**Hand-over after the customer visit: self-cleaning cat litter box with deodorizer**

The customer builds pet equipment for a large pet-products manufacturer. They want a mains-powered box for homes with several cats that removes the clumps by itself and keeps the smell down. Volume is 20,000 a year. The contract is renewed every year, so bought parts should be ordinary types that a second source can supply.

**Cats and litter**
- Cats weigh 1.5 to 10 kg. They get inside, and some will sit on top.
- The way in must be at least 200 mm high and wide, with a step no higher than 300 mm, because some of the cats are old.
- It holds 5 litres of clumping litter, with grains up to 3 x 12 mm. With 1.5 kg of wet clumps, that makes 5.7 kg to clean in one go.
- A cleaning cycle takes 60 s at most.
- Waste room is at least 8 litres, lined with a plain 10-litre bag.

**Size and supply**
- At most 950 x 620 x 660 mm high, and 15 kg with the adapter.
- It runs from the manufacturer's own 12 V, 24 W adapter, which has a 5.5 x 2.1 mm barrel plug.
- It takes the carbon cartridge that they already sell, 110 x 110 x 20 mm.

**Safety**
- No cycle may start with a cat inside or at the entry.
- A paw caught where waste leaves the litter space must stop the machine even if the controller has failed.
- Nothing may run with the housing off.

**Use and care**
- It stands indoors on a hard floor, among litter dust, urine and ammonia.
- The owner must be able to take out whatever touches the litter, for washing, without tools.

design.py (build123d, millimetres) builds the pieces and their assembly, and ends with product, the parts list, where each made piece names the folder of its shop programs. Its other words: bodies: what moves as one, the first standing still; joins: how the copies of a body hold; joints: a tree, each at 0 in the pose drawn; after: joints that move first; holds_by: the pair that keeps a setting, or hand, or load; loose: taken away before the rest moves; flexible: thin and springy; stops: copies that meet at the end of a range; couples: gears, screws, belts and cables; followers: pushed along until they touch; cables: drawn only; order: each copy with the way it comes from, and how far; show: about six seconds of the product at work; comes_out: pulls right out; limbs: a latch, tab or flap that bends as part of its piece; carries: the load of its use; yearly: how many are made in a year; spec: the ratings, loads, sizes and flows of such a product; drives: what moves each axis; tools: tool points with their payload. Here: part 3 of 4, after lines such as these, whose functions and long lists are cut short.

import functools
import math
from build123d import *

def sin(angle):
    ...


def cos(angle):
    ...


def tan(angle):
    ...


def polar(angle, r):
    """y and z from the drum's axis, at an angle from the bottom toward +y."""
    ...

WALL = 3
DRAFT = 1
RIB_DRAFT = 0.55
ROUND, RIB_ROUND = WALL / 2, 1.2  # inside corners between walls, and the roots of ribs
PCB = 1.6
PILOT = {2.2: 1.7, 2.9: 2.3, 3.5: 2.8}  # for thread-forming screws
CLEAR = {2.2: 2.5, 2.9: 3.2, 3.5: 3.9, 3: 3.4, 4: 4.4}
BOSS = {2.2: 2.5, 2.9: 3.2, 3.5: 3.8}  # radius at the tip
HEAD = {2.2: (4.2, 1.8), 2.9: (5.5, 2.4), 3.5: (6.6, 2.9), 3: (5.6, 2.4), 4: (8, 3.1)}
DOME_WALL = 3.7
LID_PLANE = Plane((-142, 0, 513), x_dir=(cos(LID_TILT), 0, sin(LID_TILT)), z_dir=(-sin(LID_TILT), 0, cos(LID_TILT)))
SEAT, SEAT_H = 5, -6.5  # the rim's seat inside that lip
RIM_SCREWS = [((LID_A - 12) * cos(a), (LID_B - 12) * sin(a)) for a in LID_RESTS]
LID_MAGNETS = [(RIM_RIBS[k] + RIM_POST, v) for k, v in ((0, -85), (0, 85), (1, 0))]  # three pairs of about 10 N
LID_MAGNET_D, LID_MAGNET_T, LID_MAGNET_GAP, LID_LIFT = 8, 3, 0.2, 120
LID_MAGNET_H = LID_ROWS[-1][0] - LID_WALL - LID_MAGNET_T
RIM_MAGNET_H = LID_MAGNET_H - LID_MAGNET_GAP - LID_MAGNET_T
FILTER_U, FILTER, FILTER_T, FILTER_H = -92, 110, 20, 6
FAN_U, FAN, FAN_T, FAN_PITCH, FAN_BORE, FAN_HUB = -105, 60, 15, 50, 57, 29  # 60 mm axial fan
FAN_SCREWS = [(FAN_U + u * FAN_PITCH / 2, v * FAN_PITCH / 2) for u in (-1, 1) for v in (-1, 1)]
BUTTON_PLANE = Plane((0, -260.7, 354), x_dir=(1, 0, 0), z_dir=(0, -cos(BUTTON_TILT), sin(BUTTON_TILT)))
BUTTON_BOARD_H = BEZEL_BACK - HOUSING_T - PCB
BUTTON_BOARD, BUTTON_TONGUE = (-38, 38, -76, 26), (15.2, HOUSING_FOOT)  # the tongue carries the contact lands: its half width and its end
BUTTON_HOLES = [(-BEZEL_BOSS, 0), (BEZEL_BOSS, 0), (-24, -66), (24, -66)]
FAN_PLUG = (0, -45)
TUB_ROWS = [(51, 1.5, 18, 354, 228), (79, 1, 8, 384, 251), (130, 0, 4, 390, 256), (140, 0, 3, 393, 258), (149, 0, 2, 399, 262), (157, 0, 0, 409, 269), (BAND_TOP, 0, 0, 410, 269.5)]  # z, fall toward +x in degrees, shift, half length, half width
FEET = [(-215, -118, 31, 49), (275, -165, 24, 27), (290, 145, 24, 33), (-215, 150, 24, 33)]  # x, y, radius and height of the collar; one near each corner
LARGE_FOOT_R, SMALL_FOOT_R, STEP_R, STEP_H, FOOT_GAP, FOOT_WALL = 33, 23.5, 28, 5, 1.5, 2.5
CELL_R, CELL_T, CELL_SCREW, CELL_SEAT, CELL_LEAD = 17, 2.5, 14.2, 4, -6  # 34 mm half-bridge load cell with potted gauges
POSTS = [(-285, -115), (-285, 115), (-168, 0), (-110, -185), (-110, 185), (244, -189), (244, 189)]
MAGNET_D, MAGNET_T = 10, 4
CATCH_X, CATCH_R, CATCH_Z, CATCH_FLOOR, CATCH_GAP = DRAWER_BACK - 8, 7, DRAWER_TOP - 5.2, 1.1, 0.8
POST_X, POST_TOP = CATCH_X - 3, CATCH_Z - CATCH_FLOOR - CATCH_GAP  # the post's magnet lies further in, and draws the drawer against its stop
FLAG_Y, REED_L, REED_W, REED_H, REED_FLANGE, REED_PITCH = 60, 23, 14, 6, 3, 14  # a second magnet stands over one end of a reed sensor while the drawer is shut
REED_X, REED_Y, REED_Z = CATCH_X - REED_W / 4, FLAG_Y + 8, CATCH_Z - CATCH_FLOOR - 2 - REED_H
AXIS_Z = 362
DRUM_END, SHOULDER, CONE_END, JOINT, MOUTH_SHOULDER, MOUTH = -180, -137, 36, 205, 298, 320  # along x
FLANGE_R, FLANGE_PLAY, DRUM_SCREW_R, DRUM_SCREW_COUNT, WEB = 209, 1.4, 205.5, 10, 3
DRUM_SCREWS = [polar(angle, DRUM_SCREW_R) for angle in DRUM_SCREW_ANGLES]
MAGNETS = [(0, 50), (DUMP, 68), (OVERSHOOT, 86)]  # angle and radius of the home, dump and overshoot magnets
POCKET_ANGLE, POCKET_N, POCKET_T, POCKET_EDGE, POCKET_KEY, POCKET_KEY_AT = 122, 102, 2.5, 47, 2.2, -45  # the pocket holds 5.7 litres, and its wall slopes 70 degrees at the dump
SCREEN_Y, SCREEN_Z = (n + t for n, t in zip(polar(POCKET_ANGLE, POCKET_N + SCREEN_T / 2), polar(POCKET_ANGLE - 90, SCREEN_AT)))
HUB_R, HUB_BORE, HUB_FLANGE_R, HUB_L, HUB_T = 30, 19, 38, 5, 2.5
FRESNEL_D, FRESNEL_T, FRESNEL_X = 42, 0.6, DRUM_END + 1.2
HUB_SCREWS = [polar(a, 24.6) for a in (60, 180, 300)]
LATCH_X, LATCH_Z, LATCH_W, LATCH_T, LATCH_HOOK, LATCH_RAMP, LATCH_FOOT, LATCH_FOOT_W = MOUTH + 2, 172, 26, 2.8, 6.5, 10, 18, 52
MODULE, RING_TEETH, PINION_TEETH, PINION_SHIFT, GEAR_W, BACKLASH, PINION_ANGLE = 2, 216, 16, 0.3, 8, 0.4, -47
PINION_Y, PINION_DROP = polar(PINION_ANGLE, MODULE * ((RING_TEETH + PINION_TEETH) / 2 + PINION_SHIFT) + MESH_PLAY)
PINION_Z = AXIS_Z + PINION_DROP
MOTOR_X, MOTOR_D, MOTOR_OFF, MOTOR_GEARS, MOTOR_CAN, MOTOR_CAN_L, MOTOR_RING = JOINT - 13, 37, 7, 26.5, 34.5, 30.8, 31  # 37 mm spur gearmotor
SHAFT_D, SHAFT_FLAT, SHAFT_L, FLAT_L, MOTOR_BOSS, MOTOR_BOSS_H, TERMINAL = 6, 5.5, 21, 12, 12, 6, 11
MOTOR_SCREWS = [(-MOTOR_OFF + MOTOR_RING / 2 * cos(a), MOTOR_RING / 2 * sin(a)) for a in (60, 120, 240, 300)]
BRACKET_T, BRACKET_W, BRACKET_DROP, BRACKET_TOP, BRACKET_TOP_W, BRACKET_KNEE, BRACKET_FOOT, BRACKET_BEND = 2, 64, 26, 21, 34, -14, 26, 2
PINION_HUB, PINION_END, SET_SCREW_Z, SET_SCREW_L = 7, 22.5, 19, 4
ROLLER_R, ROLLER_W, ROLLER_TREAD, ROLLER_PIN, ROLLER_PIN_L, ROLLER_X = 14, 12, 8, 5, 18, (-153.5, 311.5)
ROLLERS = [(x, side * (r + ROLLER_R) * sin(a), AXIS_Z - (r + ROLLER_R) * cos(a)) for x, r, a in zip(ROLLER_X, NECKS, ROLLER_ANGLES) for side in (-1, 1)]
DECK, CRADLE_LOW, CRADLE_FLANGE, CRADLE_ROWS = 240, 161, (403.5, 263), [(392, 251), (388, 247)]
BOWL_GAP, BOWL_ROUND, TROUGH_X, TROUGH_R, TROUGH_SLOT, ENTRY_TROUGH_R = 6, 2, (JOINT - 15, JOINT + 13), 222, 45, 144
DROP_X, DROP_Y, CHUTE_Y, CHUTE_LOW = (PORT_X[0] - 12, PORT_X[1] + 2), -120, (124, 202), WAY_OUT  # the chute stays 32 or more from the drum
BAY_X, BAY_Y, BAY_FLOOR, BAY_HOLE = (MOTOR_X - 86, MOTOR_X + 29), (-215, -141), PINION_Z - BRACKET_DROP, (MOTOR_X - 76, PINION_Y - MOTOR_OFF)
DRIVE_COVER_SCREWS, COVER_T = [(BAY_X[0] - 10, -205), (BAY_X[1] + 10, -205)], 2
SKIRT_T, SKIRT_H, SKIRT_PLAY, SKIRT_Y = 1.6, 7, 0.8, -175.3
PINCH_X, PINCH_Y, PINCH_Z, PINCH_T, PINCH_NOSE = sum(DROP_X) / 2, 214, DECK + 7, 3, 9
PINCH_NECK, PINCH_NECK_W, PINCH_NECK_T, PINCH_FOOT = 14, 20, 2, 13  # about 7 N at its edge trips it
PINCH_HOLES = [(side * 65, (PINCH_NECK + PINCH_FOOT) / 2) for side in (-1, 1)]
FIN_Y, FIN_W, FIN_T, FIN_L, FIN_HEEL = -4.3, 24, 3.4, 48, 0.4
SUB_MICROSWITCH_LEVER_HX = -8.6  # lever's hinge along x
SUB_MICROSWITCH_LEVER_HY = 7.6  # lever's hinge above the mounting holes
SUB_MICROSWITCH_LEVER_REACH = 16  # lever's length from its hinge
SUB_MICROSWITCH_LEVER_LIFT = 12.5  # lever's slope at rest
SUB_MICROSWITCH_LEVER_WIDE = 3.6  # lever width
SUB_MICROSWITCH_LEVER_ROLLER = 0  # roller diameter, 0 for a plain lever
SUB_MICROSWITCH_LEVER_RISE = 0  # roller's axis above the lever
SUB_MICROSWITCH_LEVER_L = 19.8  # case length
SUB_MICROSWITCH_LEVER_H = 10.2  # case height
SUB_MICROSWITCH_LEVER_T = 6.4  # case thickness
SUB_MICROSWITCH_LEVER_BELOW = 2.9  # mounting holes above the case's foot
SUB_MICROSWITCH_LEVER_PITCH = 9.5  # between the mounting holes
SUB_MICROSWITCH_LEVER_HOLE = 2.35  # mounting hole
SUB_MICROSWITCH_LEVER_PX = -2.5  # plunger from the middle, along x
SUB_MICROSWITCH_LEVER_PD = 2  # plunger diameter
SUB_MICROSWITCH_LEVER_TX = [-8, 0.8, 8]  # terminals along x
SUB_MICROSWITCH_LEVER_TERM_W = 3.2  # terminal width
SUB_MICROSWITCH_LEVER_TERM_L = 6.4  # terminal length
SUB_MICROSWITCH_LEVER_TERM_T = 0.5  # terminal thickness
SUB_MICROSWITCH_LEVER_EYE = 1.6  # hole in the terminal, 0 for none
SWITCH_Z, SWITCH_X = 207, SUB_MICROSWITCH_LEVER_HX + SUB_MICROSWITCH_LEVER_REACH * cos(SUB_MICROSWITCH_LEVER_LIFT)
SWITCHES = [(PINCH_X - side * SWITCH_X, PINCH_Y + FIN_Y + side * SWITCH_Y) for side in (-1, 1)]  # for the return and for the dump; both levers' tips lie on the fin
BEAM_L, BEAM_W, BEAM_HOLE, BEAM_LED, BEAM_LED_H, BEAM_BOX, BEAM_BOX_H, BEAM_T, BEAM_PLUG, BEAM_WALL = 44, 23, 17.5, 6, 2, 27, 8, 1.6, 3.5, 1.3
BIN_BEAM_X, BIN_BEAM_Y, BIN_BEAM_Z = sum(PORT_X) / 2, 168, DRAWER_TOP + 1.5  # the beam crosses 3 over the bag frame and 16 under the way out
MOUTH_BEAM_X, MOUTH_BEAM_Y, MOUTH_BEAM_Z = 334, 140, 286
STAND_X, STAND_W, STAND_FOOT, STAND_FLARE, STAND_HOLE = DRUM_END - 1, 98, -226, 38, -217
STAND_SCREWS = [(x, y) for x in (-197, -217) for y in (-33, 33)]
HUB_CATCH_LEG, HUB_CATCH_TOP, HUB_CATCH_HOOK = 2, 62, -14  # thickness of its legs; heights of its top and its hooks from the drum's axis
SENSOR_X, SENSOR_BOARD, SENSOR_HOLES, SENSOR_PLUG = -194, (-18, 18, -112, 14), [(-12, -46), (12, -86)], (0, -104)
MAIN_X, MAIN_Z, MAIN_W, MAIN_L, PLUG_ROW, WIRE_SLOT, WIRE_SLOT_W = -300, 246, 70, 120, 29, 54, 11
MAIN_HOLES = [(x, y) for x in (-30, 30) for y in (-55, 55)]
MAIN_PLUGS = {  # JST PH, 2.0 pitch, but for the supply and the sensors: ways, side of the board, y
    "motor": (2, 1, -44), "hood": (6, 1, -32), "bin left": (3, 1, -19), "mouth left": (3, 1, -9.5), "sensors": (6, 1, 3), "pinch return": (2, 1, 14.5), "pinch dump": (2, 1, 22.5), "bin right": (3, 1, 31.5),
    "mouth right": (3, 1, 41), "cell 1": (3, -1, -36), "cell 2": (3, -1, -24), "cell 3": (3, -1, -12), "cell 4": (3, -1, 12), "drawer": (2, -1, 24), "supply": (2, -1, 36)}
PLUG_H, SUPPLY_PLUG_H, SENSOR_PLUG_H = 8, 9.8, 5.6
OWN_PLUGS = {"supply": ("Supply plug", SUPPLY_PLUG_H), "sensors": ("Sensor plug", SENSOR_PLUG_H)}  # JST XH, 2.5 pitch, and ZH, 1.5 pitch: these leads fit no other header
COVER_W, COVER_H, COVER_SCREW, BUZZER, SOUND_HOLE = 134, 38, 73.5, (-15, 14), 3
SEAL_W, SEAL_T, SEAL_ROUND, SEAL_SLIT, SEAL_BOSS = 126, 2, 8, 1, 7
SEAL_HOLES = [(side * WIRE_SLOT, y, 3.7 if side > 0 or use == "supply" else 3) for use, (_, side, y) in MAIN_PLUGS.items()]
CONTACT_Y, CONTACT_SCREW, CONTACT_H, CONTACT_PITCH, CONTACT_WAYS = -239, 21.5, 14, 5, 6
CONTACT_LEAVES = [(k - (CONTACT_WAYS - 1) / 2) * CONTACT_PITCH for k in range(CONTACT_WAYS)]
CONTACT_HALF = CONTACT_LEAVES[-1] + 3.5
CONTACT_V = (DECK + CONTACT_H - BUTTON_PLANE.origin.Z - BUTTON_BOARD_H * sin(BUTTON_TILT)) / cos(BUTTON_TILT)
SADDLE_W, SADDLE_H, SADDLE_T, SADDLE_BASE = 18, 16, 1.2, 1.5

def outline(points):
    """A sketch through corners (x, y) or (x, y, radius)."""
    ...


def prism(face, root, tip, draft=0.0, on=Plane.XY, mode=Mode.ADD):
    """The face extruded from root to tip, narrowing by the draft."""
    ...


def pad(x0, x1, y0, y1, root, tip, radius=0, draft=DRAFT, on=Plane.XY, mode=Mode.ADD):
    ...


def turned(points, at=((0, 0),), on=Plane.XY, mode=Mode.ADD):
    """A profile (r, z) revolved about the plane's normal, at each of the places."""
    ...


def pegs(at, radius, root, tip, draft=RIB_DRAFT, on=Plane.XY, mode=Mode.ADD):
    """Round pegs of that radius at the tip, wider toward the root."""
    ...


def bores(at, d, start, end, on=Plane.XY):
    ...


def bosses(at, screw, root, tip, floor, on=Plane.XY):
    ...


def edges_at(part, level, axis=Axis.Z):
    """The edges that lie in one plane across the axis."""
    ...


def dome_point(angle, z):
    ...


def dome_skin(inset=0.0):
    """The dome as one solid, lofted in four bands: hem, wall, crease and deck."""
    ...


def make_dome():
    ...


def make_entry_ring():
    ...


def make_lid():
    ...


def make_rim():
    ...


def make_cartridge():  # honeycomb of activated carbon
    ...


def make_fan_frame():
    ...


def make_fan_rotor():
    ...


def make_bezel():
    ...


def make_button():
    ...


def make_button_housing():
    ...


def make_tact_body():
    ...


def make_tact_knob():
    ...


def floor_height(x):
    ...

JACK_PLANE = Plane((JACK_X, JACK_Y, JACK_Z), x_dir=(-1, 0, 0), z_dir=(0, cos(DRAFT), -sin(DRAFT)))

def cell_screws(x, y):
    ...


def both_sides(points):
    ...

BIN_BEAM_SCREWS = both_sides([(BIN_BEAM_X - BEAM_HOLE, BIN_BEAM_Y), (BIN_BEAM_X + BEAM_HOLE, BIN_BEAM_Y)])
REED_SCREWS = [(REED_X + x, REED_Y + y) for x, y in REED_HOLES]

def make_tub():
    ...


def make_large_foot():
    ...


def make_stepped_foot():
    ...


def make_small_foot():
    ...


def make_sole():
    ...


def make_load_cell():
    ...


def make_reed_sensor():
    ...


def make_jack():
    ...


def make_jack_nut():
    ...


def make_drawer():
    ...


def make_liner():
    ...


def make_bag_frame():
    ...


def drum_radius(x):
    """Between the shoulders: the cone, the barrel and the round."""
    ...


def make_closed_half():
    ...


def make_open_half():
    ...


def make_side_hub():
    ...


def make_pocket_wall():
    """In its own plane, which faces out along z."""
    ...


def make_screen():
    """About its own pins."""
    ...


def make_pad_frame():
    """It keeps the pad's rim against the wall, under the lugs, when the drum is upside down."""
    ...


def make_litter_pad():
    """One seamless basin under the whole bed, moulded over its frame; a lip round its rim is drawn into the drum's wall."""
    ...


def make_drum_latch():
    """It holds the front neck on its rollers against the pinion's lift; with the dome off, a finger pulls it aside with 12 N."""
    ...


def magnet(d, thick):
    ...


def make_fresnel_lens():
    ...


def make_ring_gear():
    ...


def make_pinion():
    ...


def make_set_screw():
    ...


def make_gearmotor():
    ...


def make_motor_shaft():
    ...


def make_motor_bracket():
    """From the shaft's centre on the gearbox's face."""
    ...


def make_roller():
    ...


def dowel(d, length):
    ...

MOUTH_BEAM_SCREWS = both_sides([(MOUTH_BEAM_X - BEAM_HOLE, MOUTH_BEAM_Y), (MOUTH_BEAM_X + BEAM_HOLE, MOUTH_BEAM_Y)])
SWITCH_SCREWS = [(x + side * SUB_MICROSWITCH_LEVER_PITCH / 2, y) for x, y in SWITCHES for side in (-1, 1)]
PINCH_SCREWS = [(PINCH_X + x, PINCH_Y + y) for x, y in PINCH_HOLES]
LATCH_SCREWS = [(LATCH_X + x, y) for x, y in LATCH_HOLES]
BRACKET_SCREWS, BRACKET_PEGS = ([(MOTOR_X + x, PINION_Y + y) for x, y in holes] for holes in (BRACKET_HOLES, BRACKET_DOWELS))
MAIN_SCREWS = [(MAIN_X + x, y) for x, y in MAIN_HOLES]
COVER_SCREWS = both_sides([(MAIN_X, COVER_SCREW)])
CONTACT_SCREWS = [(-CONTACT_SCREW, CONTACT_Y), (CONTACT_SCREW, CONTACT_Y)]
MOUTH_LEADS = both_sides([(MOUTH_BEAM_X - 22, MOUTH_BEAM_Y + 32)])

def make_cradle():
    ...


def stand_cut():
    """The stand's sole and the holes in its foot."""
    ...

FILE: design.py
def make_hub_stand():
    """From the drum's axis."""
    sole, half, back, r = DECK - AXIS_Z, STAND_W / 2, STAND_X - WALL, HUB_R + 0.4
    with BuildPart() as room:
        pad(2.4 - half, half - 2.4, sole + 2.8, 20, STAND_FOOT, back, 2.5, RIB_DRAFT, Plane.YZ)
        fillet(edges_at(room, back, Axis.X), ROUND)
    with BuildPart() as stand:
        pad(-half, half, sole - 5, 1, STAND_X, STAND_FOOT, draft=RIB_DRAFT, on=Plane.YZ)
        add(room.part, mode=Mode.SUBTRACT)
        prism(outline([(back - 6, 5), (STAND_FOOT, sole + 14), (STAND_FOOT - 5, sole + 14), (STAND_FOOT - 5, 5)]), -STAND_W, STAND_W, on=Plane.XZ, mode=Mode.SUBTRACT)
        mouth = r / cos(STAND_FLARE) + 2 * tan(STAND_FLARE)
        prism(outline([(-mouth, 2), (0, -r / sin(STAND_FLARE), r), (mouth, 2)]), back, STAND_X, on=Plane.YZ, mode=Mode.SUBTRACT)  # the hub drops in here
        for side in (-1, 1):  # grooves for the hub's catch
            prism(outline([(side * (half + 1), HUB_CATCH_HOOK + 2.3), (side * (half - 1.3), HUB_CATCH_HOOK), (side * (half + 1), HUB_CATCH_HOOK - 2.3)]), back - 14, STAND_X + 1, RIB_DRAFT, Plane.YZ, Mode.SUBTRACT)
        bosses(SENSOR_HOLES, 2.9, back, SENSOR_X, back, Plane.YZ)
        add(stand_cut(), mode=Mode.SUBTRACT)
    return stand.part


def make_hub_catch():
    """From the drum's axis. It bridges the hub and snaps into the stand's grooves; a finger under its lip lifts it off."""
    root, tip, inner = STAND_X, STAND_X - WALL, STAND_W / 2 + 0.2
    outer = inner + HUB_CATCH_LEG
    with BuildPart() as catch:
        prism(outline([(-outer, 1), (outer, 1), (outer, 9, 2), (14, HUB_CATCH_TOP, 3), (-14, HUB_CATCH_TOP, 3), (-outer, 9, 2)]), root, tip, RIB_DRAFT, Plane.YZ)
        for side in (-1, 1):
            pad(side * inner, side * outer, HUB_CATCH_HOOK - 3, 3, root, tip, draft=RIB_DRAFT, on=Plane.YZ)
            prism(outline([(side * (inner + 0.5), HUB_CATCH_HOOK + 1.4), (side * (inner - 0.9), HUB_CATCH_HOOK), (side * (inner + 0.5), HUB_CATCH_HOOK - 1.4)]), root, tip, RIB_DRAFT, Plane.YZ)
        pad(-12, 12, HUB_CATCH_TOP - 5.5, HUB_CATCH_TOP - 3, root - 1, tip - 12, draft=RIB_DRAFT, on=Plane.YZ)
        pegs([(0, 0)], HUB_R + 0.6, root, tip, on=Plane.YZ, mode=Mode.SUBTRACT)
    return catch.part


def make_drive_cover():
    (x0, _), (x1, _), edge = *DRIVE_COVER_SCREWS, BAY_Y[0] - 6
    with BuildPart() as cover:
        for inset, root, tip, mode in ((0, 0, -SKIRT_H, Mode.ADD), (SKIRT_T, -SKIRT_H, 0, Mode.SUBTRACT)):
            pad(BAY_X[0] + SKIRT_PLAY + inset, MOTOR_X - 2 - inset, BAY_Y[0] + SKIRT_PLAY + inset, SKIRT_Y - inset, root, tip, 4 - inset, mode=mode)
        roots = edges_at(cover, 0)
        prism(outline([(x0 - 6, edge, 5), (x1 + 6, edge, 5), (x1 + 6, -192, 5), (MOTOR_X, -192, 3), (MOTOR_X, -174, 3), (x0 - 6, -174, 5)]), 0, COVER_T)
        fillet([e for e in edges_at(cover, 0) if any((e @ 0.5 - root @ 0.5).length < 0.01 for root in roots)], SKIRT_T / 2)
        bores(DRIVE_COVER_SCREWS, CLEAR[2.9], 0, COVER_T)
    return cover.part


def board_cover_room():
    inside = COVER_W / 2 - COVER_T
    with BuildPart() as room:
        pad(-inside, inside, -inside, inside, 0, COVER_H - COVER_T, 12 - COVER_T)
        fillet(room.edges().group_by(Axis.Z)[-1], 4 - COVER_T)
    return room.part


def make_board_cover():
    half = COVER_W / 2
    with BuildPart() as cover:
        pad(-half, half, -half, half, 0, COVER_H, 12)
        fillet(cover.edges().group_by(Axis.Z)[-1], 4)
        pad(-7, 7, -COVER_SCREW - 6, COVER_SCREW + 6, 0, COVER_T, 5, 0)
        add(board_cover_room(), mode=Mode.SUBTRACT)
        bores([BUZZER], SOUND_HOLE, COVER_H - COVER_T, COVER_H)  # it has no vents, so the bin's air doesn't pass through; its walls shed the board's 1.5 W
        bores(both_sides([(0, COVER_SCREW)]), CLEAR[2.9], 0, COVER_T)
    return cover.part


def make_wire_seal():
    """Self-adhesive foam over the deck's two slots; each lead goes in through a slit."""
    with BuildPart() as seal:
        with BuildSketch():
            RectangleRounded(SEAL_W, SEAL_W, SEAL_ROUND)
            with Locations(*MAIN_HOLES):
                Circle(SEAL_BOSS / 2, mode=Mode.SUBTRACT)
            for x, y, d in SEAL_HOLES:
                with Locations((x, y)):
                    Circle(d / 2, mode=Mode.SUBTRACT)
                    Rectangle(SEAL_W / 2, SEAL_SLIT, align=(Align.MIN if x > 0 else Align.MAX, Align.CENTER), mode=Mode.SUBTRACT)
        extrude(amount=SEAL_T)
    return seal.part


def make_pinch_plate():
    """From between its two bending necks. Its leaf is the edge that the port closes against: down on the dump, up on the return."""
    edge = [(x - PINCH_X, math.sqrt((drum_radius(x) + BOWL_GAP) ** 2 - (AXIS_Z - PINCH_Z) ** 2) - PINCH_Y) for x in (DROP_X[0] + 1, -10, CONE_END, DROP_X[1] - 1)]
    back, half, sole = -PINCH_NECK / 2, PINCH_NECK_W / 2, DECK - PINCH_Z
    with BuildPart() as plate:
        prism(outline([*edge, (edge[-1][0], back, 8), (edge[0][0], back, 8)]), 0, -PINCH_T, DRAFT)
        prism(outline([*edge, *[(x, y + 2.6) for x, y in edge[::-1]]]), 0, -PINCH_NOSE, DRAFT)
        for x, y in PINCH_HOLES:
            pad(x - half, x + half, back - 1, y, 0, -PINCH_NECK_T)
            pad(x - half, x + half, y - PINCH_FOOT / 2, y + PINCH_FOOT / 2, 0, sole)
            pad(x + 2 - half, x + half - 2, y - BOSS[2.9] - 1.2, y + BOSS[2.9] + 1.2, sole, -PINCH_NECK_T, 1, mode=Mode.SUBTRACT)
        bores(PINCH_HOLES, CLEAR[2.9], 0, -PINCH_NECK_T)
        pad(-FIN_W / 2, FIN_W / 2, back - 1, FIN_Y, 0, -PINCH_T, draft=RIB_DRAFT)
        pad(-FIN_W / 2, FIN_W / 2, FIN_Y - FIN_T / 2, FIN_Y + FIN_T / 2, 0, -FIN_L, draft=RIB_DRAFT)
        for side in (-1, 1):  # the heels lie just beyond the levers' tips
            pad(side * 0.4, side * FIN_W / 2, FIN_Y - side, FIN_Y + side * (FIN_T / 2 + FIN_HEEL), 0, -FIN_L, draft=RIB_DRAFT)
    return plate.part


def make_sub_microswitch_lever_case():
    top = SUB_MICROSWITCH_LEVER_H - SUB_MICROSWITCH_LEVER_BELOW
    with BuildPart() as case:
        with Locations((0, top - SUB_MICROSWITCH_LEVER_H / 2, SUB_MICROSWITCH_LEVER_T / 2)):
            Box(SUB_MICROSWITCH_LEVER_L, SUB_MICROSWITCH_LEVER_H, SUB_MICROSWITCH_LEVER_T)
        chamfer(case.edges().filter_by(Axis.Z), 0.4)
        with Locations((-SUB_MICROSWITCH_LEVER_PITCH / 2, 0, SUB_MICROSWITCH_LEVER_T / 2), (SUB_MICROSWITCH_LEVER_PITCH / 2, 0, SUB_MICROSWITCH_LEVER_T / 2)):
            Cylinder(SUB_MICROSWITCH_LEVER_HOLE / 2, SUB_MICROSWITCH_LEVER_T, mode=Mode.SUBTRACT)
        with Locations((SUB_MICROSWITCH_LEVER_PX, top - 1.4, SUB_MICROSWITCH_LEVER_T / 2)):
            Box(SUB_MICROSWITCH_LEVER_PD + 0.9, 2.8, SUB_MICROSWITCH_LEVER_PD + 0.1, mode=Mode.SUBTRACT)  # the plunger's guide
        with Locations((SUB_MICROSWITCH_LEVER_HX, SUB_MICROSWITCH_LEVER_HY, SUB_MICROSWITCH_LEVER_T / 2)):
            Cylinder(0.65, SUB_MICROSWITCH_LEVER_WIDE + 0.2, mode=Mode.SUBTRACT)  # groove for the lever's hinge
        with BuildSketch(Plane.XY.offset(SUB_MICROSWITCH_LEVER_T - 1.2)):
            with Locations((0, top - SUB_MICROSWITCH_LEVER_H / 2)):
                Rectangle(SUB_MICROSWITCH_LEVER_L, SUB_MICROSWITCH_LEVER_H)
                Rectangle(SUB_MICROSWITCH_LEVER_L - 0.4, SUB_MICROSWITCH_LEVER_H - 0.4, mode=Mode.SUBTRACT)
        extrude(amount=0.15, mode=Mode.SUBTRACT)  # joint of case and cover
    return case.part


def make_sub_microswitch_lever_lever():
    under = (SUB_MICROSWITCH_LEVER_PX - SUB_MICROSWITCH_LEVER_HX) * math.tan(math.radians(SUB_MICROSWITCH_LEVER_LIFT)) + SUB_MICROSWITCH_LEVER_HY  # the lever's height over the plunger
    foot = SUB_MICROSWITCH_LEVER_H - SUB_MICROSWITCH_LEVER_BELOW - 1
    with BuildPart() as lever:
        with Locations(Location((SUB_MICROSWITCH_LEVER_HX, SUB_MICROSWITCH_LEVER_HY, SUB_MICROSWITCH_LEVER_T / 2), (0, 0, SUB_MICROSWITCH_LEVER_LIFT))):
            Cylinder(0.6, SUB_MICROSWITCH_LEVER_WIDE)  # rolled end, the hinge
            with Locations((SUB_MICROSWITCH_LEVER_REACH / 2, 0, 0)):
                Box(SUB_MICROSWITCH_LEVER_REACH, 0.3, SUB_MICROSWITCH_LEVER_WIDE)
            if SUB_MICROSWITCH_LEVER_ROLLER:
                with Locations((SUB_MICROSWITCH_LEVER_REACH, SUB_MICROSWITCH_LEVER_RISE / 2 + 0.3, SUB_MICROSWITCH_LEVER_WIDE / 2 - 0.15), (SUB_MICROSWITCH_LEVER_REACH, SUB_MICROSWITCH_LEVER_RISE / 2 + 0.3, 0.15 - SUB_MICROSWITCH_LEVER_WIDE / 2)):
                    Box(2, SUB_MICROSWITCH_LEVER_RISE + 0.9, 0.3)  # ears
                with Locations((SUB_MICROSWITCH_LEVER_REACH, SUB_MICROSWITCH_LEVER_RISE, 0)):
                    Cylinder(SUB_MICROSWITCH_LEVER_ROLLER / 2, SUB_MICROSWITCH_LEVER_WIDE - 0.6)
                    Cylinder(0.6, SUB_MICROSWITCH_LEVER_WIDE + 0.4)
        with Locations(Location((SUB_MICROSWITCH_LEVER_PX, (under - 0.1 + foot) / 2, SUB_MICROSWITCH_LEVER_T / 2), (90, 0, 0))):
            Cylinder(SUB_MICROSWITCH_LEVER_PD / 2, under - 0.1 - foot)  # the plunger, which follows the lever
    return lever.part


def make_sub_microswitch_lever_terminals():
    with BuildPart() as tabs:
        with Locations(*[(x, -SUB_MICROSWITCH_LEVER_BELOW - SUB_MICROSWITCH_LEVER_TERM_L / 2, SUB_MICROSWITCH_LEVER_T / 2) for x in SUB_MICROSWITCH_LEVER_TX]):
            Box(SUB_MICROSWITCH_LEVER_TERM_T, SUB_MICROSWITCH_LEVER_TERM_L, SUB_MICROSWITCH_LEVER_TERM_W)
        if SUB_MICROSWITCH_LEVER_EYE:
            with Locations(*[Location((x, -SUB_MICROSWITCH_LEVER_BELOW - SUB_MICROSWITCH_LEVER_TERM_L + 2.2, SUB_MICROSWITCH_LEVER_T / 2), (0, 90, 0)) for x in SUB_MICROSWITCH_LEVER_TX]):
                Cylinder(SUB_MICROSWITCH_LEVER_EYE / 2, 2, mode=Mode.SUBTRACT)
    return tabs.part


def beam_cover_room(mode):
    """The cover's inside, and the notch for the plug."""
    x, y = BEAM_BOX / 2, BEAM_W / 2
    with BuildPart() as room:
        pad(BEAM_WALL - x, x - BEAM_WALL, BEAM_WALL - y, y - BEAM_WALL, 0, BEAM_BOX_H - BEAM_WALL, 1.2)
        fillet(edges_at(room, BEAM_BOX_H - BEAM_WALL), BEAM_WALL / 2)
        pad(-5, 5, y - 4, y + 2, 0, 5.5, draft=3)
    add(room.part, mode=mode)


def make_beam_cover():
    """On the beam board's top; the beams leave toward -y."""
    x, y = BEAM_BOX / 2, BEAM_W / 2
    with BuildPart() as cover:
        pad(-x, x, -y, y, 0, BEAM_BOX_H, 2.5)
        fillet(edges_at(cover, BEAM_BOX_H), 1.5 * BEAM_WALL)
        pad(-BEAM_L / 2, BEAM_L / 2, -5, 5, 0, BEAM_T, 3, 0)
        beam_cover_room(Mode.SUBTRACT)
        bores([(-BEAM_HOLE, 0), (BEAM_HOLE, 0)], CLEAR[2.9], 0, BEAM_T)
    return cover.part


def make_contact_block():
    with BuildPart() as block:
        pad(-CONTACT_HALF, CONTACT_HALF, -15, 5, 0, CONTACT_H + 8, 1, 0)
        pad(-CONTACT_SCREW - 4.5, CONTACT_SCREW + 4.5, -4.5, 4.5, 0, 3, 2, 0)
        bores([(-CONTACT_SCREW, 0), (CONTACT_SCREW, 0)], CLEAR[2.9], 0, 3)
        add([make_contact_spring().moved(Pos(x, 0)) for x in CONTACT_LEAVES], mode=Mode.SUBTRACT)
    return block.part


def make_contact_spring():
    """A leaf that wipes its pad on the button board; its tail ends under the block."""
    tip = BUTTON_PLANE.from_local_coords((0, CONTACT_V, BUTTON_BOARD_H)).Y - CONTACT_Y - 0.2
    leaf = outline([(0.15, 0), (0.15, CONTACT_H + 7), (-15.4, CONTACT_H + 7), (tip - 0.5, CONTACT_H, 2), (-16, CONTACT_H - 7), (-15.75, CONTACT_H - 6.85), (tip - 0.13, CONTACT_H, 1.7), (-15.25, CONTACT_H + 6.7), (-0.15, CONTACT_H + 6.7), (-0.15, 0)])
    with BuildPart() as spring:
        prism(leaf, -0.8, 0.8, on=Plane.YZ)
    return spring.part


# Boards, plugs and screws

def board(x0, x1, y0, y1, holes, screw):
    with BuildPart() as pcb:
        pad(x0, x1, y0, y1, 0, PCB, 2, 0)
        bores(holes, CLEAR[screw], 0, PCB)
    return pcb.part


MAIN_BOARD = (-MAIN_W / 2, MAIN_W / 2, -MAIN_L / 2, MAIN_L / 2)
BEAM_BOARD, BEAM_HOLES = (-BEAM_L / 2, BEAM_L / 2, -BEAM_W / 2, BEAM_W / 2), [(-BEAM_HOLE, 0), (BEAM_HOLE, 0)]


def make_main_board():
    return board(*MAIN_BOARD, MAIN_HOLES, 2.9)


def make_sensor_board():
    return board(*SENSOR_BOARD, SENSOR_HOLES, 2.9)


def make_button_board():
    (x0, x1, y0, y1), (half, end) = BUTTON_BOARD, BUTTON_TONGUE
    with BuildPart() as pcb:
        prism(outline([(x, y, 2) for x, y in ((x1, y1), (x0, y1), (x0, y0), (-half, y0), (-half, end), (half, end), (half, y0), (x1, y0))]), 0, PCB)
        bores(BUTTON_HOLES, CLEAR[2.2], 0, PCB)
    return pcb.part


def make_beam_board():
    return board(*BEAM_BOARD, BEAM_HOLES, 2.9)


def make_saddle():
    half, top = SADDLE_W / 2, SADDLE_BASE + SADDLE_H
    with BuildPart() as saddle:
        pad(-half - SADDLE_T, half + SADDLE_T, 0, top + SADDLE_T, -2.5, 2.5, 1.4, 0, Plane.YZ)
        pad(-half, half, SADDLE_BASE, top, -2.5, 2.5, 0.6, 0, Plane.YZ, Mode.SUBTRACT)
        pad(-6, 6, -half - 3, half + 3, 0, SADDLE_BASE, 2, 0)
    return saddle.part


def plug(ways):
    """A JST PH header with its keyed plug in it."""
    half = ways + 0.95
    with BuildPart() as pair:
        pad(-half, half, -2.25, 2.25, 0, 6, draft=0)
        pad(0.6 - half, half - 0.6, -1.7, 1.7, 6, PLUG_H - 0.8, draft=0)
        pad(-half, half, -2.25, 2.25, PLUG_H - 0.8, PLUG_H, draft=0)
        pad(1.5 - ways, ways - 1.5, -2.25, -1.7, 2, 6, draft=0, mode=Mode.SUBTRACT)
    return pair.part


def make_supply_plug():
    """A JST XH header, two ways, with its keyed plug in it."""
    with BuildPart() as pair:
        pad(-3.7, 3.7, -2.85, 2.85, 0, 7, draft=0)
        pad(-2.85, 2.85, -2.05, 2.05, 7, SUPPLY_PLUG_H - 0.8, draft=0)
        pad(-3.65, 3.65, -2.05, 2.05, SUPPLY_PLUG_H - 0.8, SUPPLY_PLUG_H, draft=0)
        for x in (-1.25, 1.25):
            pad(x - 0.5, x + 0.5, 2.05, 2.85, 3, 7, draft=0, mode=Mode.SUBTRACT)
    return pair.part


def make_sensor_plug():
    """A JST ZH header, six ways, with its keyed plug in it."""
    with BuildPart() as pair:
        pad(-5.25, 5.25, -1.75, 1.75, 0, 4.5, draft=0)
        pad(-4.6, 4.6, -1.3, 1.3, 4.5, SENSOR_PLUG_H - 0.6, draft=0)
        pad(-5.25, 5.25, -1.7, 1.7, SENSOR_PLUG_H - 0.6, SENSOR_PLUG_H, draft=0)
        pad(-3.5, 3.5, -1.75, -1.3, 2, 4.5, draft=0, mode=Mode.SUBTRACT)
    return pair.part


def make_side_plug():
    """A JST PH side-entry header, three ways, with its keyed plug."""
    with BuildPart() as pair:
        pad(-3.95, 3.95, -1.35, 6.25, 0, 4.8, draft=0)
        pad(-3.3, 3.3, 6.25, 7.5, 0.6, 4.2, draft=0)
        pad(-3.95, 3.95, 7.5, 8.3, 0.2, 4.7, draft=0)
        pad(-1.5, 1.5, 2, 6.25, 4.2, 4.8, draft=0, mode=Mode.SUBTRACT)
    return pair.part


def screw(d, length):
    """A pan head with a cross recess; thread-forming screws end in a point."""
    (head, high), point = HEAD[d], 0.8 * d if d in PILOT else 0.12 * d
    with BuildPart() as part:
        turned([(0, -length), (d / 2 - (0.4 if d in PILOT else 0.12) * d, -length), (d / 2, point - length), (d / 2, 0), (head / 2, 0), (head / 2, high, high / 2), (0, high)])
        for a, b in ((0.27 * head, 0.06 * head), (0.06 * head, 0.27 * head)):
            pad(-a, a, -b, b, high, high * 0.45, draft=0, mode=Mode.SUBTRACT)
    return part.part


# Where the pieces sit

FLIP = Rot(180, 0, 0)
DRUM = Pos(0, 0, AXIS_Z)
LID, BUTTON, JACK = LID_PLANE.location, BUTTON_PLANE.location, JACK_PLANE.location
ALONG_X = Plane.YZ.location

MOTOR_PLANE = Plane((MOTOR_X, PINION_Y, PINION_Z), x_dir=(0, 0, -1), z_dir=(1, 0, 0))
MOTOR = MOTOR_PLANE.location
FAN_AT = LID * Pos(FAN_U, 0, SEAT_H) * FLIP * Rot(0, 0, 180)
BUTTON_BOARD_AT = BUTTON * Pos(0, 0, BUTTON_BOARD_H)
SENSOR_BOARD_AT = DRUM * Pos(SENSOR_X - PCB, 0, 0) * ALONG_X
SIDES = [Rot(0, 0, 180), Rot(0, 0, 0)]  # left is -y
SWITCH_AT = [Pos(x, y, SWITCH_Z) * side * FLIP for (x, y), side in zip(SWITCHES, SIDES)]
BEAM_AT = [Pos(x, 0, z) * side * Pos(0, y, 0) for x, y, z in ((BIN_BEAM_X, BIN_BEAM_Y, BIN_BEAM_Z), (MOUTH_BEAM_X, MOUTH_BEAM_Y, MOUTH_BEAM_Z)) for side in SIDES]
PLUGS = {name: (ways, Pos(MAIN_X + side * PLUG_ROW, y, MAIN_Z + PCB) * Rot(0, 0, 90)) for name, (ways, side, y) in MAIN_PLUGS.items()}
SUPPLY_PLUG_AT, SENSOR_PLUG_AT = (PLUGS.pop(use)[1] for use in OWN_PLUGS)
PLUGS["fan"] = (2, BUTTON_BOARD_AT * Pos(*FAN_PLUG, 0) * FLIP)
PLUGS["sensor board"] = (6, SENSOR_BOARD_AT * Pos(*SENSOR_PLUG, 0) * FLIP)


def on_dome(angle, z):
    """On the dome's inner wall, with x level and z pointing inward."""
    ray = Axis((0, 0, z), dome_point(angle, z) - Vector(0, 0, z))
    at, normal = max(dome_skin(DOME_WALL).find_intersection_points(ray), key=lambda hit: hit[0].dot(ray.direction))
    return Plane(at - normal * 0.14, x_dir=(-normal.Y, normal.X, 0), z_dir=-normal).location


SADDLES = {  # the leads are held clear of the drum and the drawer
    "left": [Pos(-130, -140, DECK - WALL) * FLIP, Pos(150, -172, BAY_FLOOR - WALL) * FLIP, Pos(284, -172, DECK - WALL) * FLIP],
    "right": [Pos(x, y, DECK - WALL) * FLIP for x, y in ((-160, 212), (-20, 225), (JOINT, 208))],
    "floor": [Pos(x, -192, floor_height(x) + WALL) * Rot(0, TUB_ROWS[0][1], 0) for x in (-20, 140)],
    "dome": [on_dome(240, 410), on_dome(258, 350)]}
SET_SCREW_AT = MOTOR * Pos(0, SHAFT_FLAT - SHAFT_D / 2 + SET_SCREW_L, SET_SCREW_Z) * Rot(-90, 0, 0)


def heads(points, z, frame=Pos(), flip=False):
    return [frame * Pos(x, y, z) * (FLIP if flip else Pos()) for x, y in points]


SCREWS = {  # what they hold: diameter, length, places; the machine screws and the set screw have a locking patch
    "cells": (2.9, 9.5, [at for x, y, _, low in FEET for at in heads(cell_screws(x, y), low + CELL_SEAT - CELL_T, flip=True)]),
    "feet": (4, 8, [at for x, y, _, low in FEET for at in heads([(x, y)], low - FOOT_GAP - 3, flip=True)]),
    "switches": (2.2, 13, heads(SWITCH_SCREWS, SWITCH_Z - SUB_MICROSWITCH_LEVER_T, flip=True)),
    "pinch plate": (2.9, 9.5, heads(PINCH_SCREWS, PINCH_Z)),
    "bin beams": (2.9, 9.5, heads(BIN_BEAM_SCREWS, BIN_BEAM_Z + PCB + BEAM_T)),
    "reed sensor": (2.9, 9.5, heads(REED_SCREWS, REED_Z + REED_FLANGE)),
    "cradle": (3.5, 13, heads(POSTS, DECK)),
    "mouth beams": (2.9, 13, heads(MOUTH_BEAM_SCREWS, MOUTH_BEAM_Z + PCB + BEAM_T)),
    "main board": (2.9, 9.5, heads(MAIN_SCREWS, MAIN_Z + PCB)),
    "board cover": (2.9, 9.5, heads(COVER_SCREWS, DECK + COVER_T)),
    "contacts": (2.9, 9.5, heads(CONTACT_SCREWS, DECK + 3)),
    "motor": (3, 5, heads(MOTOR_SCREWS, BRACKET_T, Pos(MOTOR_X, PINION_Y, PINION_Z) * ALONG_X)),
    "bracket": (3.5, 13, heads(BRACKET_SCREWS, BAY_FLOOR + BRACKET_T)),
    "drive cover": (2.9, 9.5, heads(DRIVE_COVER_SCREWS, DECK + COVER_T)),
    "sensor board": (2.9, 9.5, heads(SENSOR_HOLES, 0, SENSOR_BOARD_AT, True)),
    "stand": (2.9, 9.5, [at for x, y in STAND_SCREWS for at in heads([(x, y)], DECK + 2.82 + (x - STAND_FOOT) * tan(RIB_DRAFT))]),
    "hub": (2.9, 9.5, heads(HUB_SCREWS, DRUM_END + WALL, DRUM * ALONG_X)),
    "drum": (2.9, 13, heads(DRUM_SCREWS, JOINT + WEB / 2 + WALL, DRUM * ALONG_X)),
    "latch": (2.9, 9.5, heads(LATCH_SCREWS, LATCH_Z + WALL)),
    "fan": (3.5, 25, heads(FAN_SCREWS, SEAT_H - FAN_T, LID, True)),
    "rim": (2.9, 13, heads(RIM_SCREWS, SEAT_H - DOME_WALL, LID, True)),
    "button": (2.2, 9.5, heads(BUTTON_HOLES, 0, BUTTON_BOARD_AT, True))}


def screws_of(d, length):
    part = screw(d, length)
    return [at * part for size, long, places in SCREWS.values() if (size, long) == (d, length) for at in places]


def plugs_of(ways):
    part = plug(ways)
    return [at * part for count, at in PLUGS.values() if count == ways]


if __name__ == "__main__":
    small_foot, sole, load_cell, roller, saddle = make_small_foot(), make_sole(), make_load_cell(), make_roller(), make_saddle()
    switch_case, switch_lever, switch_terminals = make_sub_microswitch_lever_case(), make_sub_microswitch_lever_lever(), make_sub_microswitch_lever_terminals()
    beam_board, beam_cover, side_plug, contact_spring = make_beam_board(), make_beam_cover(), make_side_plug(), make_contact_spring()
    roller_pin, large_magnet, lid_magnet = dowel(ROLLER_PIN, ROLLER_PIN_L), magnet(MAGNET_D, MAGNET_T), magnet(LID_MAGNET_D, LID_MAGNET_T)
    assembly = Compound(children=[
        Location() * make_tub(),  # Tub-1
        Pos(*FEET[0][:2]) * make_large_foot(),  # Large foot-1
        Pos(*FEET[1][:2]) * make_stepped_foot(),  # Stepped foot-1
        *[Pos(x, y) * small_foot for x, y, _, _ in FEET[2:]],  # Small foot
        *[Pos(x, y) * sole for x, y, _, _ in FEET],  # Sole
        *[Pos(x, y, low + CELL_SEAT) * load_cell for x, y, _, low in FEET],  # Load cell
        JACK * make_jack(),  # DC socket-1
        JACK * make_jack_nut(),  # Socket nut-1
        Pos(REED_X, REED_Y, REED_Z) * make_reed_sensor(),  # Reed sensor-1
        Location() * make_cradle(),  # Cradle-1
        Pos(PINCH_X, PINCH_Y, PINCH_Z) * make_pinch_plate(),  # Pinch plate-1
        *[at * switch_case for at in SWITCH_AT],  # Pinch switch
        *[at * switch_lever for at in SWITCH_AT],  # Pinch switch lever
        *[at * switch_terminals for at in SWITCH_AT],  # Pinch switch terminals
        *[at * beam_board for at in BEAM_AT],  # Beam board
        *[at * Pos(0, BEAM_PLUG, PCB) * side_plug for at in BEAM_AT],  # Side plug
        *[at * Pos(0, 0, PCB) * beam_cover for at in BEAM_AT],  # Beam cover
        Pos(MAIN_X, 0, DECK) * make_wire_seal(),  # Wire seal-1
        Pos(MAIN_X, 0, MAIN_Z) * make_main_board(),  # Main board-1
        Pos(MAIN_X, 0, DECK) * make_board_cover(),  # Board cover-1
        Pos(0, CONTACT_Y, DECK) * make_contact_block(),  # Contact block-1
        *[Pos(x, CONTACT_Y, DECK) * contact_spring for x in CONTACT_LEAVES],  # Contact spring
        MOTOR * make_gearmotor(),  # Gearmotor-1
        MOTOR * make_motor_shaft(),  # Gearmotor shaft-1
        MOTOR * make_pinion(),  # Pinion-1
        SET_SCREW_AT * make_set_screw(),  # Set screw-1
        Pos(MOTOR_X, PINION_Y, PINION_Z) * make_motor_bracket(),  # Motor bracket-1
        Pos(0, 0, DECK) * make_drive_cover(),  # Drive cover-1
        *[Pos(*at) * ALONG_X * roller for at in ROLLERS],  # Roller
        *[Pos(*at) * ALONG_X * Pos(0, 0, -ROLLER_PIN_L / 2) * roller_pin for at in ROLLERS],  # Roller pin
        DRUM * make_hub_stand(),  # Hub stand-1
        DRUM * make_hub_catch(),  # Hub catch-1
        SENSOR_BOARD_AT * make_sensor_board(),  # Sensor board-1
        DRUM * make_closed_half(),  # Closed drum half-1
        DRUM * make_open_half(),  # Open drum half-1
        DRUM * make_ring_gear(),  # Ring gear-1
        DRUM * make_side_hub(),  # Side hub-1
        *[DRUM * ALONG_X * Pos(*polar(*at), DRUM_END) * large_magnet for at in MAGNETS],  # Drum magnet
        DRUM * ALONG_X * Pos(0, 0, FRESNEL_X) * make_fresnel_lens(),  # Fresnel lens-1
        DRUM * make_pad_frame(),  # Pad frame-1
        DRUM * make_litter_pad(),  # Litter pad-1
        DRUM * Rot(POCKET_ANGLE - 180, 0, 0) * make_pocket_wall(),  # Pocket wall-1
        DRUM * Pos(0, SCREEN_Y, SCREEN_Z) * make_screen(),  # Screen-1
        Pos(LATCH_X, 0, LATCH_Z) * make_drum_latch(),  # Drum latch-1
        Location() * make_drawer(),  # Drawer-1
        *[Pos(x, 0, z) * large_magnet for x, z in ((POST_X, POST_TOP - MAGNET_T), (CATCH_X, CATCH_Z))],  # Catch magnet
        Pos(CATCH_X, FLAG_Y, CATCH_Z) * large_magnet,  # Flag magnet-1
        Location() * make_liner(),  # Waste liner-1
        Location() * make_bag_frame(),  # Bag frame-1
        Location() * make_dome(),  # Dome-1
        DRUM * make_entry_ring(),  # Entry ring-1
        LID * make_rim(),  # Rim-1
        LID * make_lid(),  # Lid-1
        *[LID * Pos(u, v, h) * lid_magnet for h in (RIM_MAGNET_H, LID_MAGNET_H) for u, v in LID_MAGNETS],  # Lid magnet
        LID * Pos(FILTER_U, 0, FILTER_H) * make_cartridge(),  # Carbon cartridge-1
        FAN_AT * make_fan_frame(),  # Fan frame-1
        FAN_AT * make_fan_rotor(),  # Fan rotor-1
        BUTTON * make_bezel(),  # Bezel-1
        BUTTON * make_button(),  # Button-1
        BUTTON * make_button_housing(),  # Button housing-1
        BUTTON_BOARD_AT * make_button_board(),  # Button board-1
        BUTTON_BOARD_AT * Pos(0, 0, PCB) * make_tact_body(),  # Tactile switch-1
        BUTTON_BOARD_AT * Pos(0, 0, PCB) * make_tact_knob(),  # Tactile switch knob-1
        *[at * saddle for places in SADDLES.values() for at in places],  # Wire saddle
        SUPPLY_PLUG_AT * make_supply_plug(),  # Supply plug-1
        SENSOR_PLUG_AT * make_sensor_plug(),  # Sensor plug-1
        *plugs_of(2),  # Plug 2-way
        *plugs_of(3),  # Plug 3-way
        *plugs_of(6),  # Plug 6-way
        *screws_of(2.2, 9.5),  # Screw 2.2x9.5
        *screws_of(2.2, 13),  # Screw 2.2x13
        *screws_of(2.9, 9.5),  # Screw 2.9x9.5
        *screws_of(2.9, 13),  # Screw 2.9x13
        *screws_of(3.5, 13),  # Screw 3.5x13
        *screws_of(3.5, 25),  # Screw 3.5x25
        *screws_of(3, 5),  # Screw M3x5
        *screws_of(4, 8),  # Screw M4x8
    ])


def point(place, x=0.0, y=0.0, z=0.0):
    return [round(v, 3) for v in (place * Pos(x, y, z)).position]


def way(vector):
    return [round(v, 5) for v in vector]


def copies(name, count, first=1):
    return [f"{name}-{k}" for k in range(first, first + count)]


def screws(use):
    d, length, places = SCREWS[use]
    before = sum(len(SCREWS[other][2]) for other in list(SCREWS)[:list(SCREWS).index(use)] if SCREWS[other][:2] == (d, length))
    return copies(f"Screw {'' if d in PILOT else 'M'}{d}x{length}", len(places), before + 1)


def plug_name(use):
    if use in OWN_PLUGS:
        return f"{OWN_PLUGS[use][0]}-1"
    ways = PLUGS[use][0]
    return f"Plug {ways}-way-{[name for name in PLUGS if PLUGS[name][0] == ways].index(use) + 1}"


def put(names, direction, travel):
    return {"put": [names] if isinstance(names, str) else names, "from": way(direction), "travel": travel}


def moulded(folder, material, finish):
    return {"folder": folder, "material": material, "finish": finish}


def lead(body, d, finish, *corners):
    """A cable along straight runs, with bends of a little over three diameters."""
    corners = [Vector(*c) for c in corners]
    runs = [(b - a).normalized() for a, b in zip(corners, corners[1:])]
    through = [(corners[0], runs[0])]
    for corner, before, after in zip(corners[1:], runs, runs[1:]):
        back = 3.1 * d * tan(before.get_angle(after) / 2)
        through += [(corner - before * back, before), (corner + after * back, after)]
    through.append((corners[-1], runs[-1]))
    kept = [through[0]] + [b for a, b in zip(through, through[1:]) if (b[0] - a[0]).length > 0.5]
    return {"d": d, "finish": finish, "through": [[body, [round(v, 2) for v in p], way(t)] for p, t in kept]}


def from_board(use, level, shift=0.0):
    """Up from a plug of the main board, over, and down through the slot beside it."""
    _, side, y = MAIN_PLUGS[use]
    top, slot = MAIN_Z + PCB + (OWN_PLUGS[use][1] if use in OWN_PLUGS else PLUG_H), MAIN_X + side * WIRE_SLOT
    return [(MAIN_X + side * PLUG_ROW, y + shift, top), (MAIN_X + side * PLUG_ROW, y + shift, top + 13), (slot, y + shift, top + 13), (slot, y + shift, level)]


def through(saddles, lane, height=SADDLE_H - 1.9):
    """Straight through each saddle, in one lane."""
    return [point(at, x, lane, SADDLE_BASE + height) for at in saddles for x in (-18, 18)]


def harness(side, lane):
    """Along one side of the cradle, through the saddles that its leads share; lanes count outward."""
    return through(SADDLES["left"][:1] if side < 0 else SADDLES["right"][:2], -side * lane)


def to_terminal(at, k):
    """The common or the normally closed tab of a pinch switch."""
    return point(at, SUB_MICROSWITCH_LEVER_TX[1 + k], -SUB_MICROSWITCH_LEVER_BELOW - SUB_MICROSWITCH_LEVER_TERM_L, SUB_MICROSWITCH_LEVER_T / 2)


CORES = ((-1, "red rubber"), (1, "black rubber"))
UNDER_DECK = through(SADDLES["left"], 0)[0][2]
CABLES = []
for k, colour in CORES:
    x, y, z = point(MOTOR, k * TERMINAL, -MOTOR_OFF, -MOTOR_GEARS - MOTOR_CAN_L - 6)
    rise, level = BAY_HOLE[0] - 1.5 * k, BAY_FLOOR - 11 + k
    CABLES.append(lead("frame", 1.6, colour, *from_board("motor", UNDER_DECK, k), *harness(-1, 6.7 - 0.9 * k), (BAY_X[0] - 20, y, level), (rise, y, level), (rise, y, z), (x, y, z)))
    x, y, z = point(JACK, 0, -2 - 2 * k, -18.5)
    CABLES.append(lead("frame", 1.6, colour, *from_board("supply", z, k), (x, 165, z), (x, y, z)))
    x, y, z = to_terminal(SWITCH_AT[0], k)
    CABLES.append(lead("frame", 1.4, colour, *from_board("pinch return", UNDER_DECK, k), *harness(1, 0.8 * k - 6.8), (30, y - 5.5, z - 16 + k), (x, y - 5.5, z - 16 + k), (x, y - 5.5, z), (x, y, z)))
    x, y, z = to_terminal(SWITCH_AT[1], k)
    run = harness(1, 0.8 * k - 3.4)
    CABLES.append(lead("frame", 1.4, colour, *from_board("pinch dump", UNDER_DECK, k), *run, (16, run[-1][1], z), (34, y + 6.5 + k, z), (x, y + 6.5 + k, z), (x, y, z)))
BIN_RUNS = [[*harness(-1, -3), (30, -205, BIN_BEAM_Z + 20)], [*harness(1, 1), (12, 226, BIN_BEAM_Z + 30)]]
MOUTH_RUNS = [[*harness(-1, -7), *through(SADDLES["left"][1:2], 0), point(SADDLES["left"][1], 84, 0, SADDLE_H - 0.4), point(SADDLES["left"][2], -30, 0, SADDLE_H - 0.4), *through(SADDLES["left"][2:], 0)],
              [*harness(1, 5.5), (110, 230.5, UNDER_DECK), *through(SADDLES["right"][2:], 0), (262, 204, UNDER_DECK)]]
for side, name, low, high, bin_run, mouth_run, hole in zip((-1, 1), ("left", "right"), BEAM_AT[:2], BEAM_AT[2:], BIN_RUNS, MOUTH_RUNS, MOUTH_LEADS):
    x, y, z = point(low, 0, BEAM_PLUG + 8.3, PCB + 2.4)
    CABLES.append(lead("frame", 3.2, "grey rubber", *from_board(f"bin {name}", UNDER_DECK), *bin_run, (x, y + side * 28, z), (x, y, z)))
    x, y, z = point(high, 0, BEAM_PLUG + 8.3, PCB + 2.4)
    CABLES.append(lead("frame", 3.2, "grey rubber", *from_board(f"mouth {name}", UNDER_DECK), *mouth_run, (*hole, UNDER_DECK), (*hole, z), (x, hole[1], z), (x, y, z)))
x, y, z = REED_X + REED_W / 4, REED_Y + REED_L / 2, REED_Z + REED_H / 2
CABLES.append(lead("frame", 2.2, "black rubber", (x, y, z), (x, y + 16, z), (x - 30, y + 16, z), *from_board("drawer", z)[::-1]))
x, y, z = point(PLUGS["sensor board"][1], 0, 0, PLUG_H)
CABLES.append(lead("frame", 3.6, "grey rubber", *from_board("sensors", 212), (STAND_HOLE, 0, 212), (STAND_HOLE, 0, z), (x, y, z)))
run = harness(-1, 2)
CABLES.append(lead("frame", 3.6, "grey rubber", *from_board("hood", UNDER_DECK), *run, (-88, *run[-1][1:]), (-45, CONTACT_Y + 3, 205), (0, CONTACT_Y, 205), (0, CONTACT_Y, DECK)))
CELL_RUNS = [  # height at which the lead leaves its foot, its way, height under the board
    (90, [], 90), (62, [(225, -168, 62), *through(SADDLES["floor"], -3, 1.3)[::-1], (-85, -167, 62), (-135, -166, 64)], 110),
    (54, [(255, 118, 54), (255, -118, 54), (222, -163, 54), *through(SADDLES["floor"], 3, 1.3)[::-1], (-85, -161, 62), (-135, -160, 64)], 102), (80, [], 80)]
for k, ((x, y, _, low), (first, run, level)) in enumerate(zip(FEET, CELL_RUNS), 1):
    start = (x + CELL_LEAD, y)
    CABLES.append(lead("frame", 2.2, "white rubber", (*start, low + CELL_SEAT), (*start, first), *run, *from_board(f"cell {k}", level)[::-1]))
CABLES.append(lead("dome", 2.4, "black rubber", point(FAN_AT, 0, -FAN / 2, 9), point(FAN_AT, 0, -FAN / 2 - 20, 9), *through(SADDLES["dome"], 0, SADDLE_H / 2),
                   point(PLUGS["fan"][1], -30, 0, PLUG_H + 16), point(PLUGS["fan"][1], 0, 0, PLUG_H + 16), point(PLUGS["fan"][1], 0, 0, PLUG_H)))

SHELL, DARK, LIGHT = "#58595c plastic", "#2b2b2e plastic", "#b9bcc0 plastic"
UP, DOWN, EAST, WEST, NORTH = (0, 0, 1), (0, 0, -1), (1, 0, 0), (-1, 0, 0), (0, 1, 0)
LID_UP, OUT = LID_PLANE.z_dir, BUTTON_PLANE.z_dir
GEARMOTOR = "gear motor 37 mm, 12 V, 20 rpm, 0.9 N m"
AXIAL_FAN = "axial fan with brushless hub motor, 60 x 60 x 15, 12 V 1.6 W, 28 m3/h"
MICROSWITCH = "sealed subminiature microswitch with lever, 20 x 10, 3 A, solder, IP67"
TACTILE = "long-travel rubber-dome tactile switch 6 x 6 x 5, surface mount, 2 N, makes at 1.0 mm with 0.6 overtravel"
SOCKET = "DC barrel socket, panel 5.5 x 2.1, M12, 12 V 3 A"
CONTACTS = "spring contact block, 6 ways, 5 mm pitch, 4 mm stroke, 12 V 3 A"
RATIO = RING_TEETH / PINION_TEETH
FOOT_NAMES = ["Large foot-1", "Stepped foot-1", *copies("Small foot", 2)]

product = {
    "name": "Self-cleaning cat litter box with deodorizer",
    "yearly": 20000,
    "pieces": {
        "Tub": moulded("tub", "ABS", SHELL),
        "Dome": moulded("dome", "ABS", SHELL),
        "Lid": moulded("lid", "ABS", SHELL),
        "Rim": moulded("rim", "ABS", SHELL),
        "Entry ring": moulded("entry_ring", "ABS", SHELL),
        "Bezel": moulded("bezel", "ABS", DARK),
        "Button": moulded("button", "PC", "#35e01c plastic"),
        "Button housing": moulded("button_housing", "ABS", DARK),
        "Large foot": moulded("large_foot", "ABS", SHELL),
        "Stepped foot": moulded("stepped_foot", "ABS", SHELL),
        "Small foot": moulded("small_foot", "ABS", SHELL),
        "Sole": {"folder": "sole", "material": "rubber", "finish": "black rubber"},
        "Cradle": moulded("cradle", "ABS", SHELL),
        "Hub stand": moulded("hub_stand", "ABS", SHELL),
        "Hub catch": moulded("hub_catch", "acetal (POM)", "white plastic"),
        "Drive cover": moulded("drive_cover", "ABS", DARK),
        "Board cover": moulded("board_cover", "ABS V0", DARK),
        "Wire seal": {"folder": "wire_seal", "material": "foam", "finish": "black rubber"},
        "Pinch plate": moulded("pinch_plate", "ABS", DARK),
        "Beam cover": moulded("beam_cover", "PC", "clear"),
        "Closed drum half": moulded("closed_half", "ABS", LIGHT),
        "Open drum half": moulded("open_half", "ABS", LIGHT),
        "Side hub": moulded("side_hub", "acetal (POM)", "white plastic"),
        "Ring gear": moulded("ring_gear", "acetal (POM)", DARK),
        "Pinion": {"folder": "pinion", "material": "sintered stainless steel", "finish": "stainless steel"},
        "Roller": moulded("roller", "acetal (POM)", "white plastic"),
        "Pocket wall": moulded("pocket_wall", "PP", SHELL),
        "Screen": moulded("screen", "PP", DARK),
        "Pad frame": moulded("pad_frame", "ABS", DARK),
        "Litter pad": moulded("litter_pad", "TPE", "#8a8d90 rubber"),
        "Drum latch": moulded("drum_latch", "acetal (POM)", "white plastic"),
        "Drawer": moulded("drawer", "PP", SHELL),
        "Bag frame": moulded("bag_frame", "PP", DARK),
        "Motor bracket": {"folder": "motor_bracket", "material": "galvanised steel DX51D", "finish": "zinc steel"},
        "Main board": {"folder": "main_board", "material": "FR4", "finish": "green plastic"},
        "Sensor board": {"folder": "sensor_board", "material": "FR4", "finish": "green plastic"},
        "Button board": {"folder": "button_board", "material": "FR4", "finish": "green plastic"},
        "Beam board": {"folder": "beam_board", "material": "FR4", "finish": "green plastic"},
        "Gearmotor": {"bought": GEARMOTOR, "material": "steel", "finish": "zinc steel", "grams": 163,
                      "threads": [{"male": False, "d": 3, "pitch": 0.5, "from": [-z, y, 0], "to": [-z, y, -3]} for y, z in MOTOR_SCREWS]},
        "Gearmotor shaft": {"bought": GEARMOTOR, "material": "steel", "finish": "steel", "grams": 7},
        "Fan frame": {"bought": AXIAL_FAN, "material": "pbt, glass-filled", "finish": "black plastic", "grams": 24},
        "Fan rotor": {"bought": AXIAL_FAN, "material": "pbt, glass-filled", "finish": "dark grey plastic", "grams": 17},
        "Pinch switch": {"bought": MICROSWITCH, "material": "pbt", "finish": "black plastic", "grams": 1.3},
        "Pinch switch lever": {"bought": MICROSWITCH, "material": "stainless steel 301", "finish": "stainless steel", "grams": 0.15},
        "Pinch switch terminals": {"bought": MICROSWITCH, "material": "brass", "finish": "silver-plated", "grams": 0.28},
        "Tactile switch": {"bought": TACTILE, "material": "pa6", "finish": "black plastic", "grams": 0.25},
        "Tactile switch knob": {"bought": TACTILE, "material": "pom", "finish": "grey plastic", "grams": 0.03},
        "DC socket": {"bought": SOCKET, "material": "pa6, glass-filled", "finish": "black plastic", "grams": 2.6, "threads": [{"male": True, "d": 12, "pitch": 1, "from": [0, 0, -14], "to": [0, 0, 0]}]},
        "Socket nut": {"bought": SOCKET, "material": "brass", "finish": "nickel", "grams": 2, "threads": [{"male": False, "d": 12, "pitch": 1, "from": [0, 0, -WALL - 4.3], "to": [0, 0, -WALL]}]},
        "Reed sensor": {"bought": "reed sensor with flange and lead, 23 x 14 x 6, normally open, 0.5 A, IP67", "material": "pbt", "finish": "black plastic", "grams": 2.5},
        "Contact block": {"bought": CONTACTS, "material": "pa6", "finish": "black plastic", "grams": 8},
        "Contact spring": {"bought": CONTACTS, "material": "phosphor bronze", "finish": "gold", "grams": 0.25, "flexible": True},
        "Load cell": {"bought": "half-bridge load cell 34 mm, 50 kg, 5 V", "material": "steel", "finish": "zinc steel", "grams": 18,
                      "threads": [{"male": False, "d": 4, "pitch": 0.7, "from": [0, 0, -CELL_SEAT - FOOT_GAP], "to": [0, 0, 0]}]},
        "Carbon cartridge": {"bought": "activated carbon honeycomb filter 110 x 110 x 20", "material": "carbon", "finish": "black plastic", "grams": 90},
        "Waste liner": {"bought": "waste bag, PE film, 10 litres", "material": "LDPE", "finish": "white plastic", "grams": 8, "flexible": True},
        **{name: {"bought": f"MAGNET {MAGNET_D}x{MAGNET_T}"} for name in ("Drum magnet", "Catch magnet", "Flag magnet")},
        "Lid magnet": {"bought": f"MAGNET {LID_MAGNET_D}x{LID_MAGNET_T}"},
        "Fresnel lens": {"bought": "flat Fresnel lens for motion sensors, 42 x 0.6, focal length 12", "material": "HDPE", "finish": "white plastic", "grams": 0.8},
        "Wire saddle": {"bought": "self-adhesive locking wire saddle 18 x 16", "material": "pa6", "finish": "white plastic", "grams": 0.9},
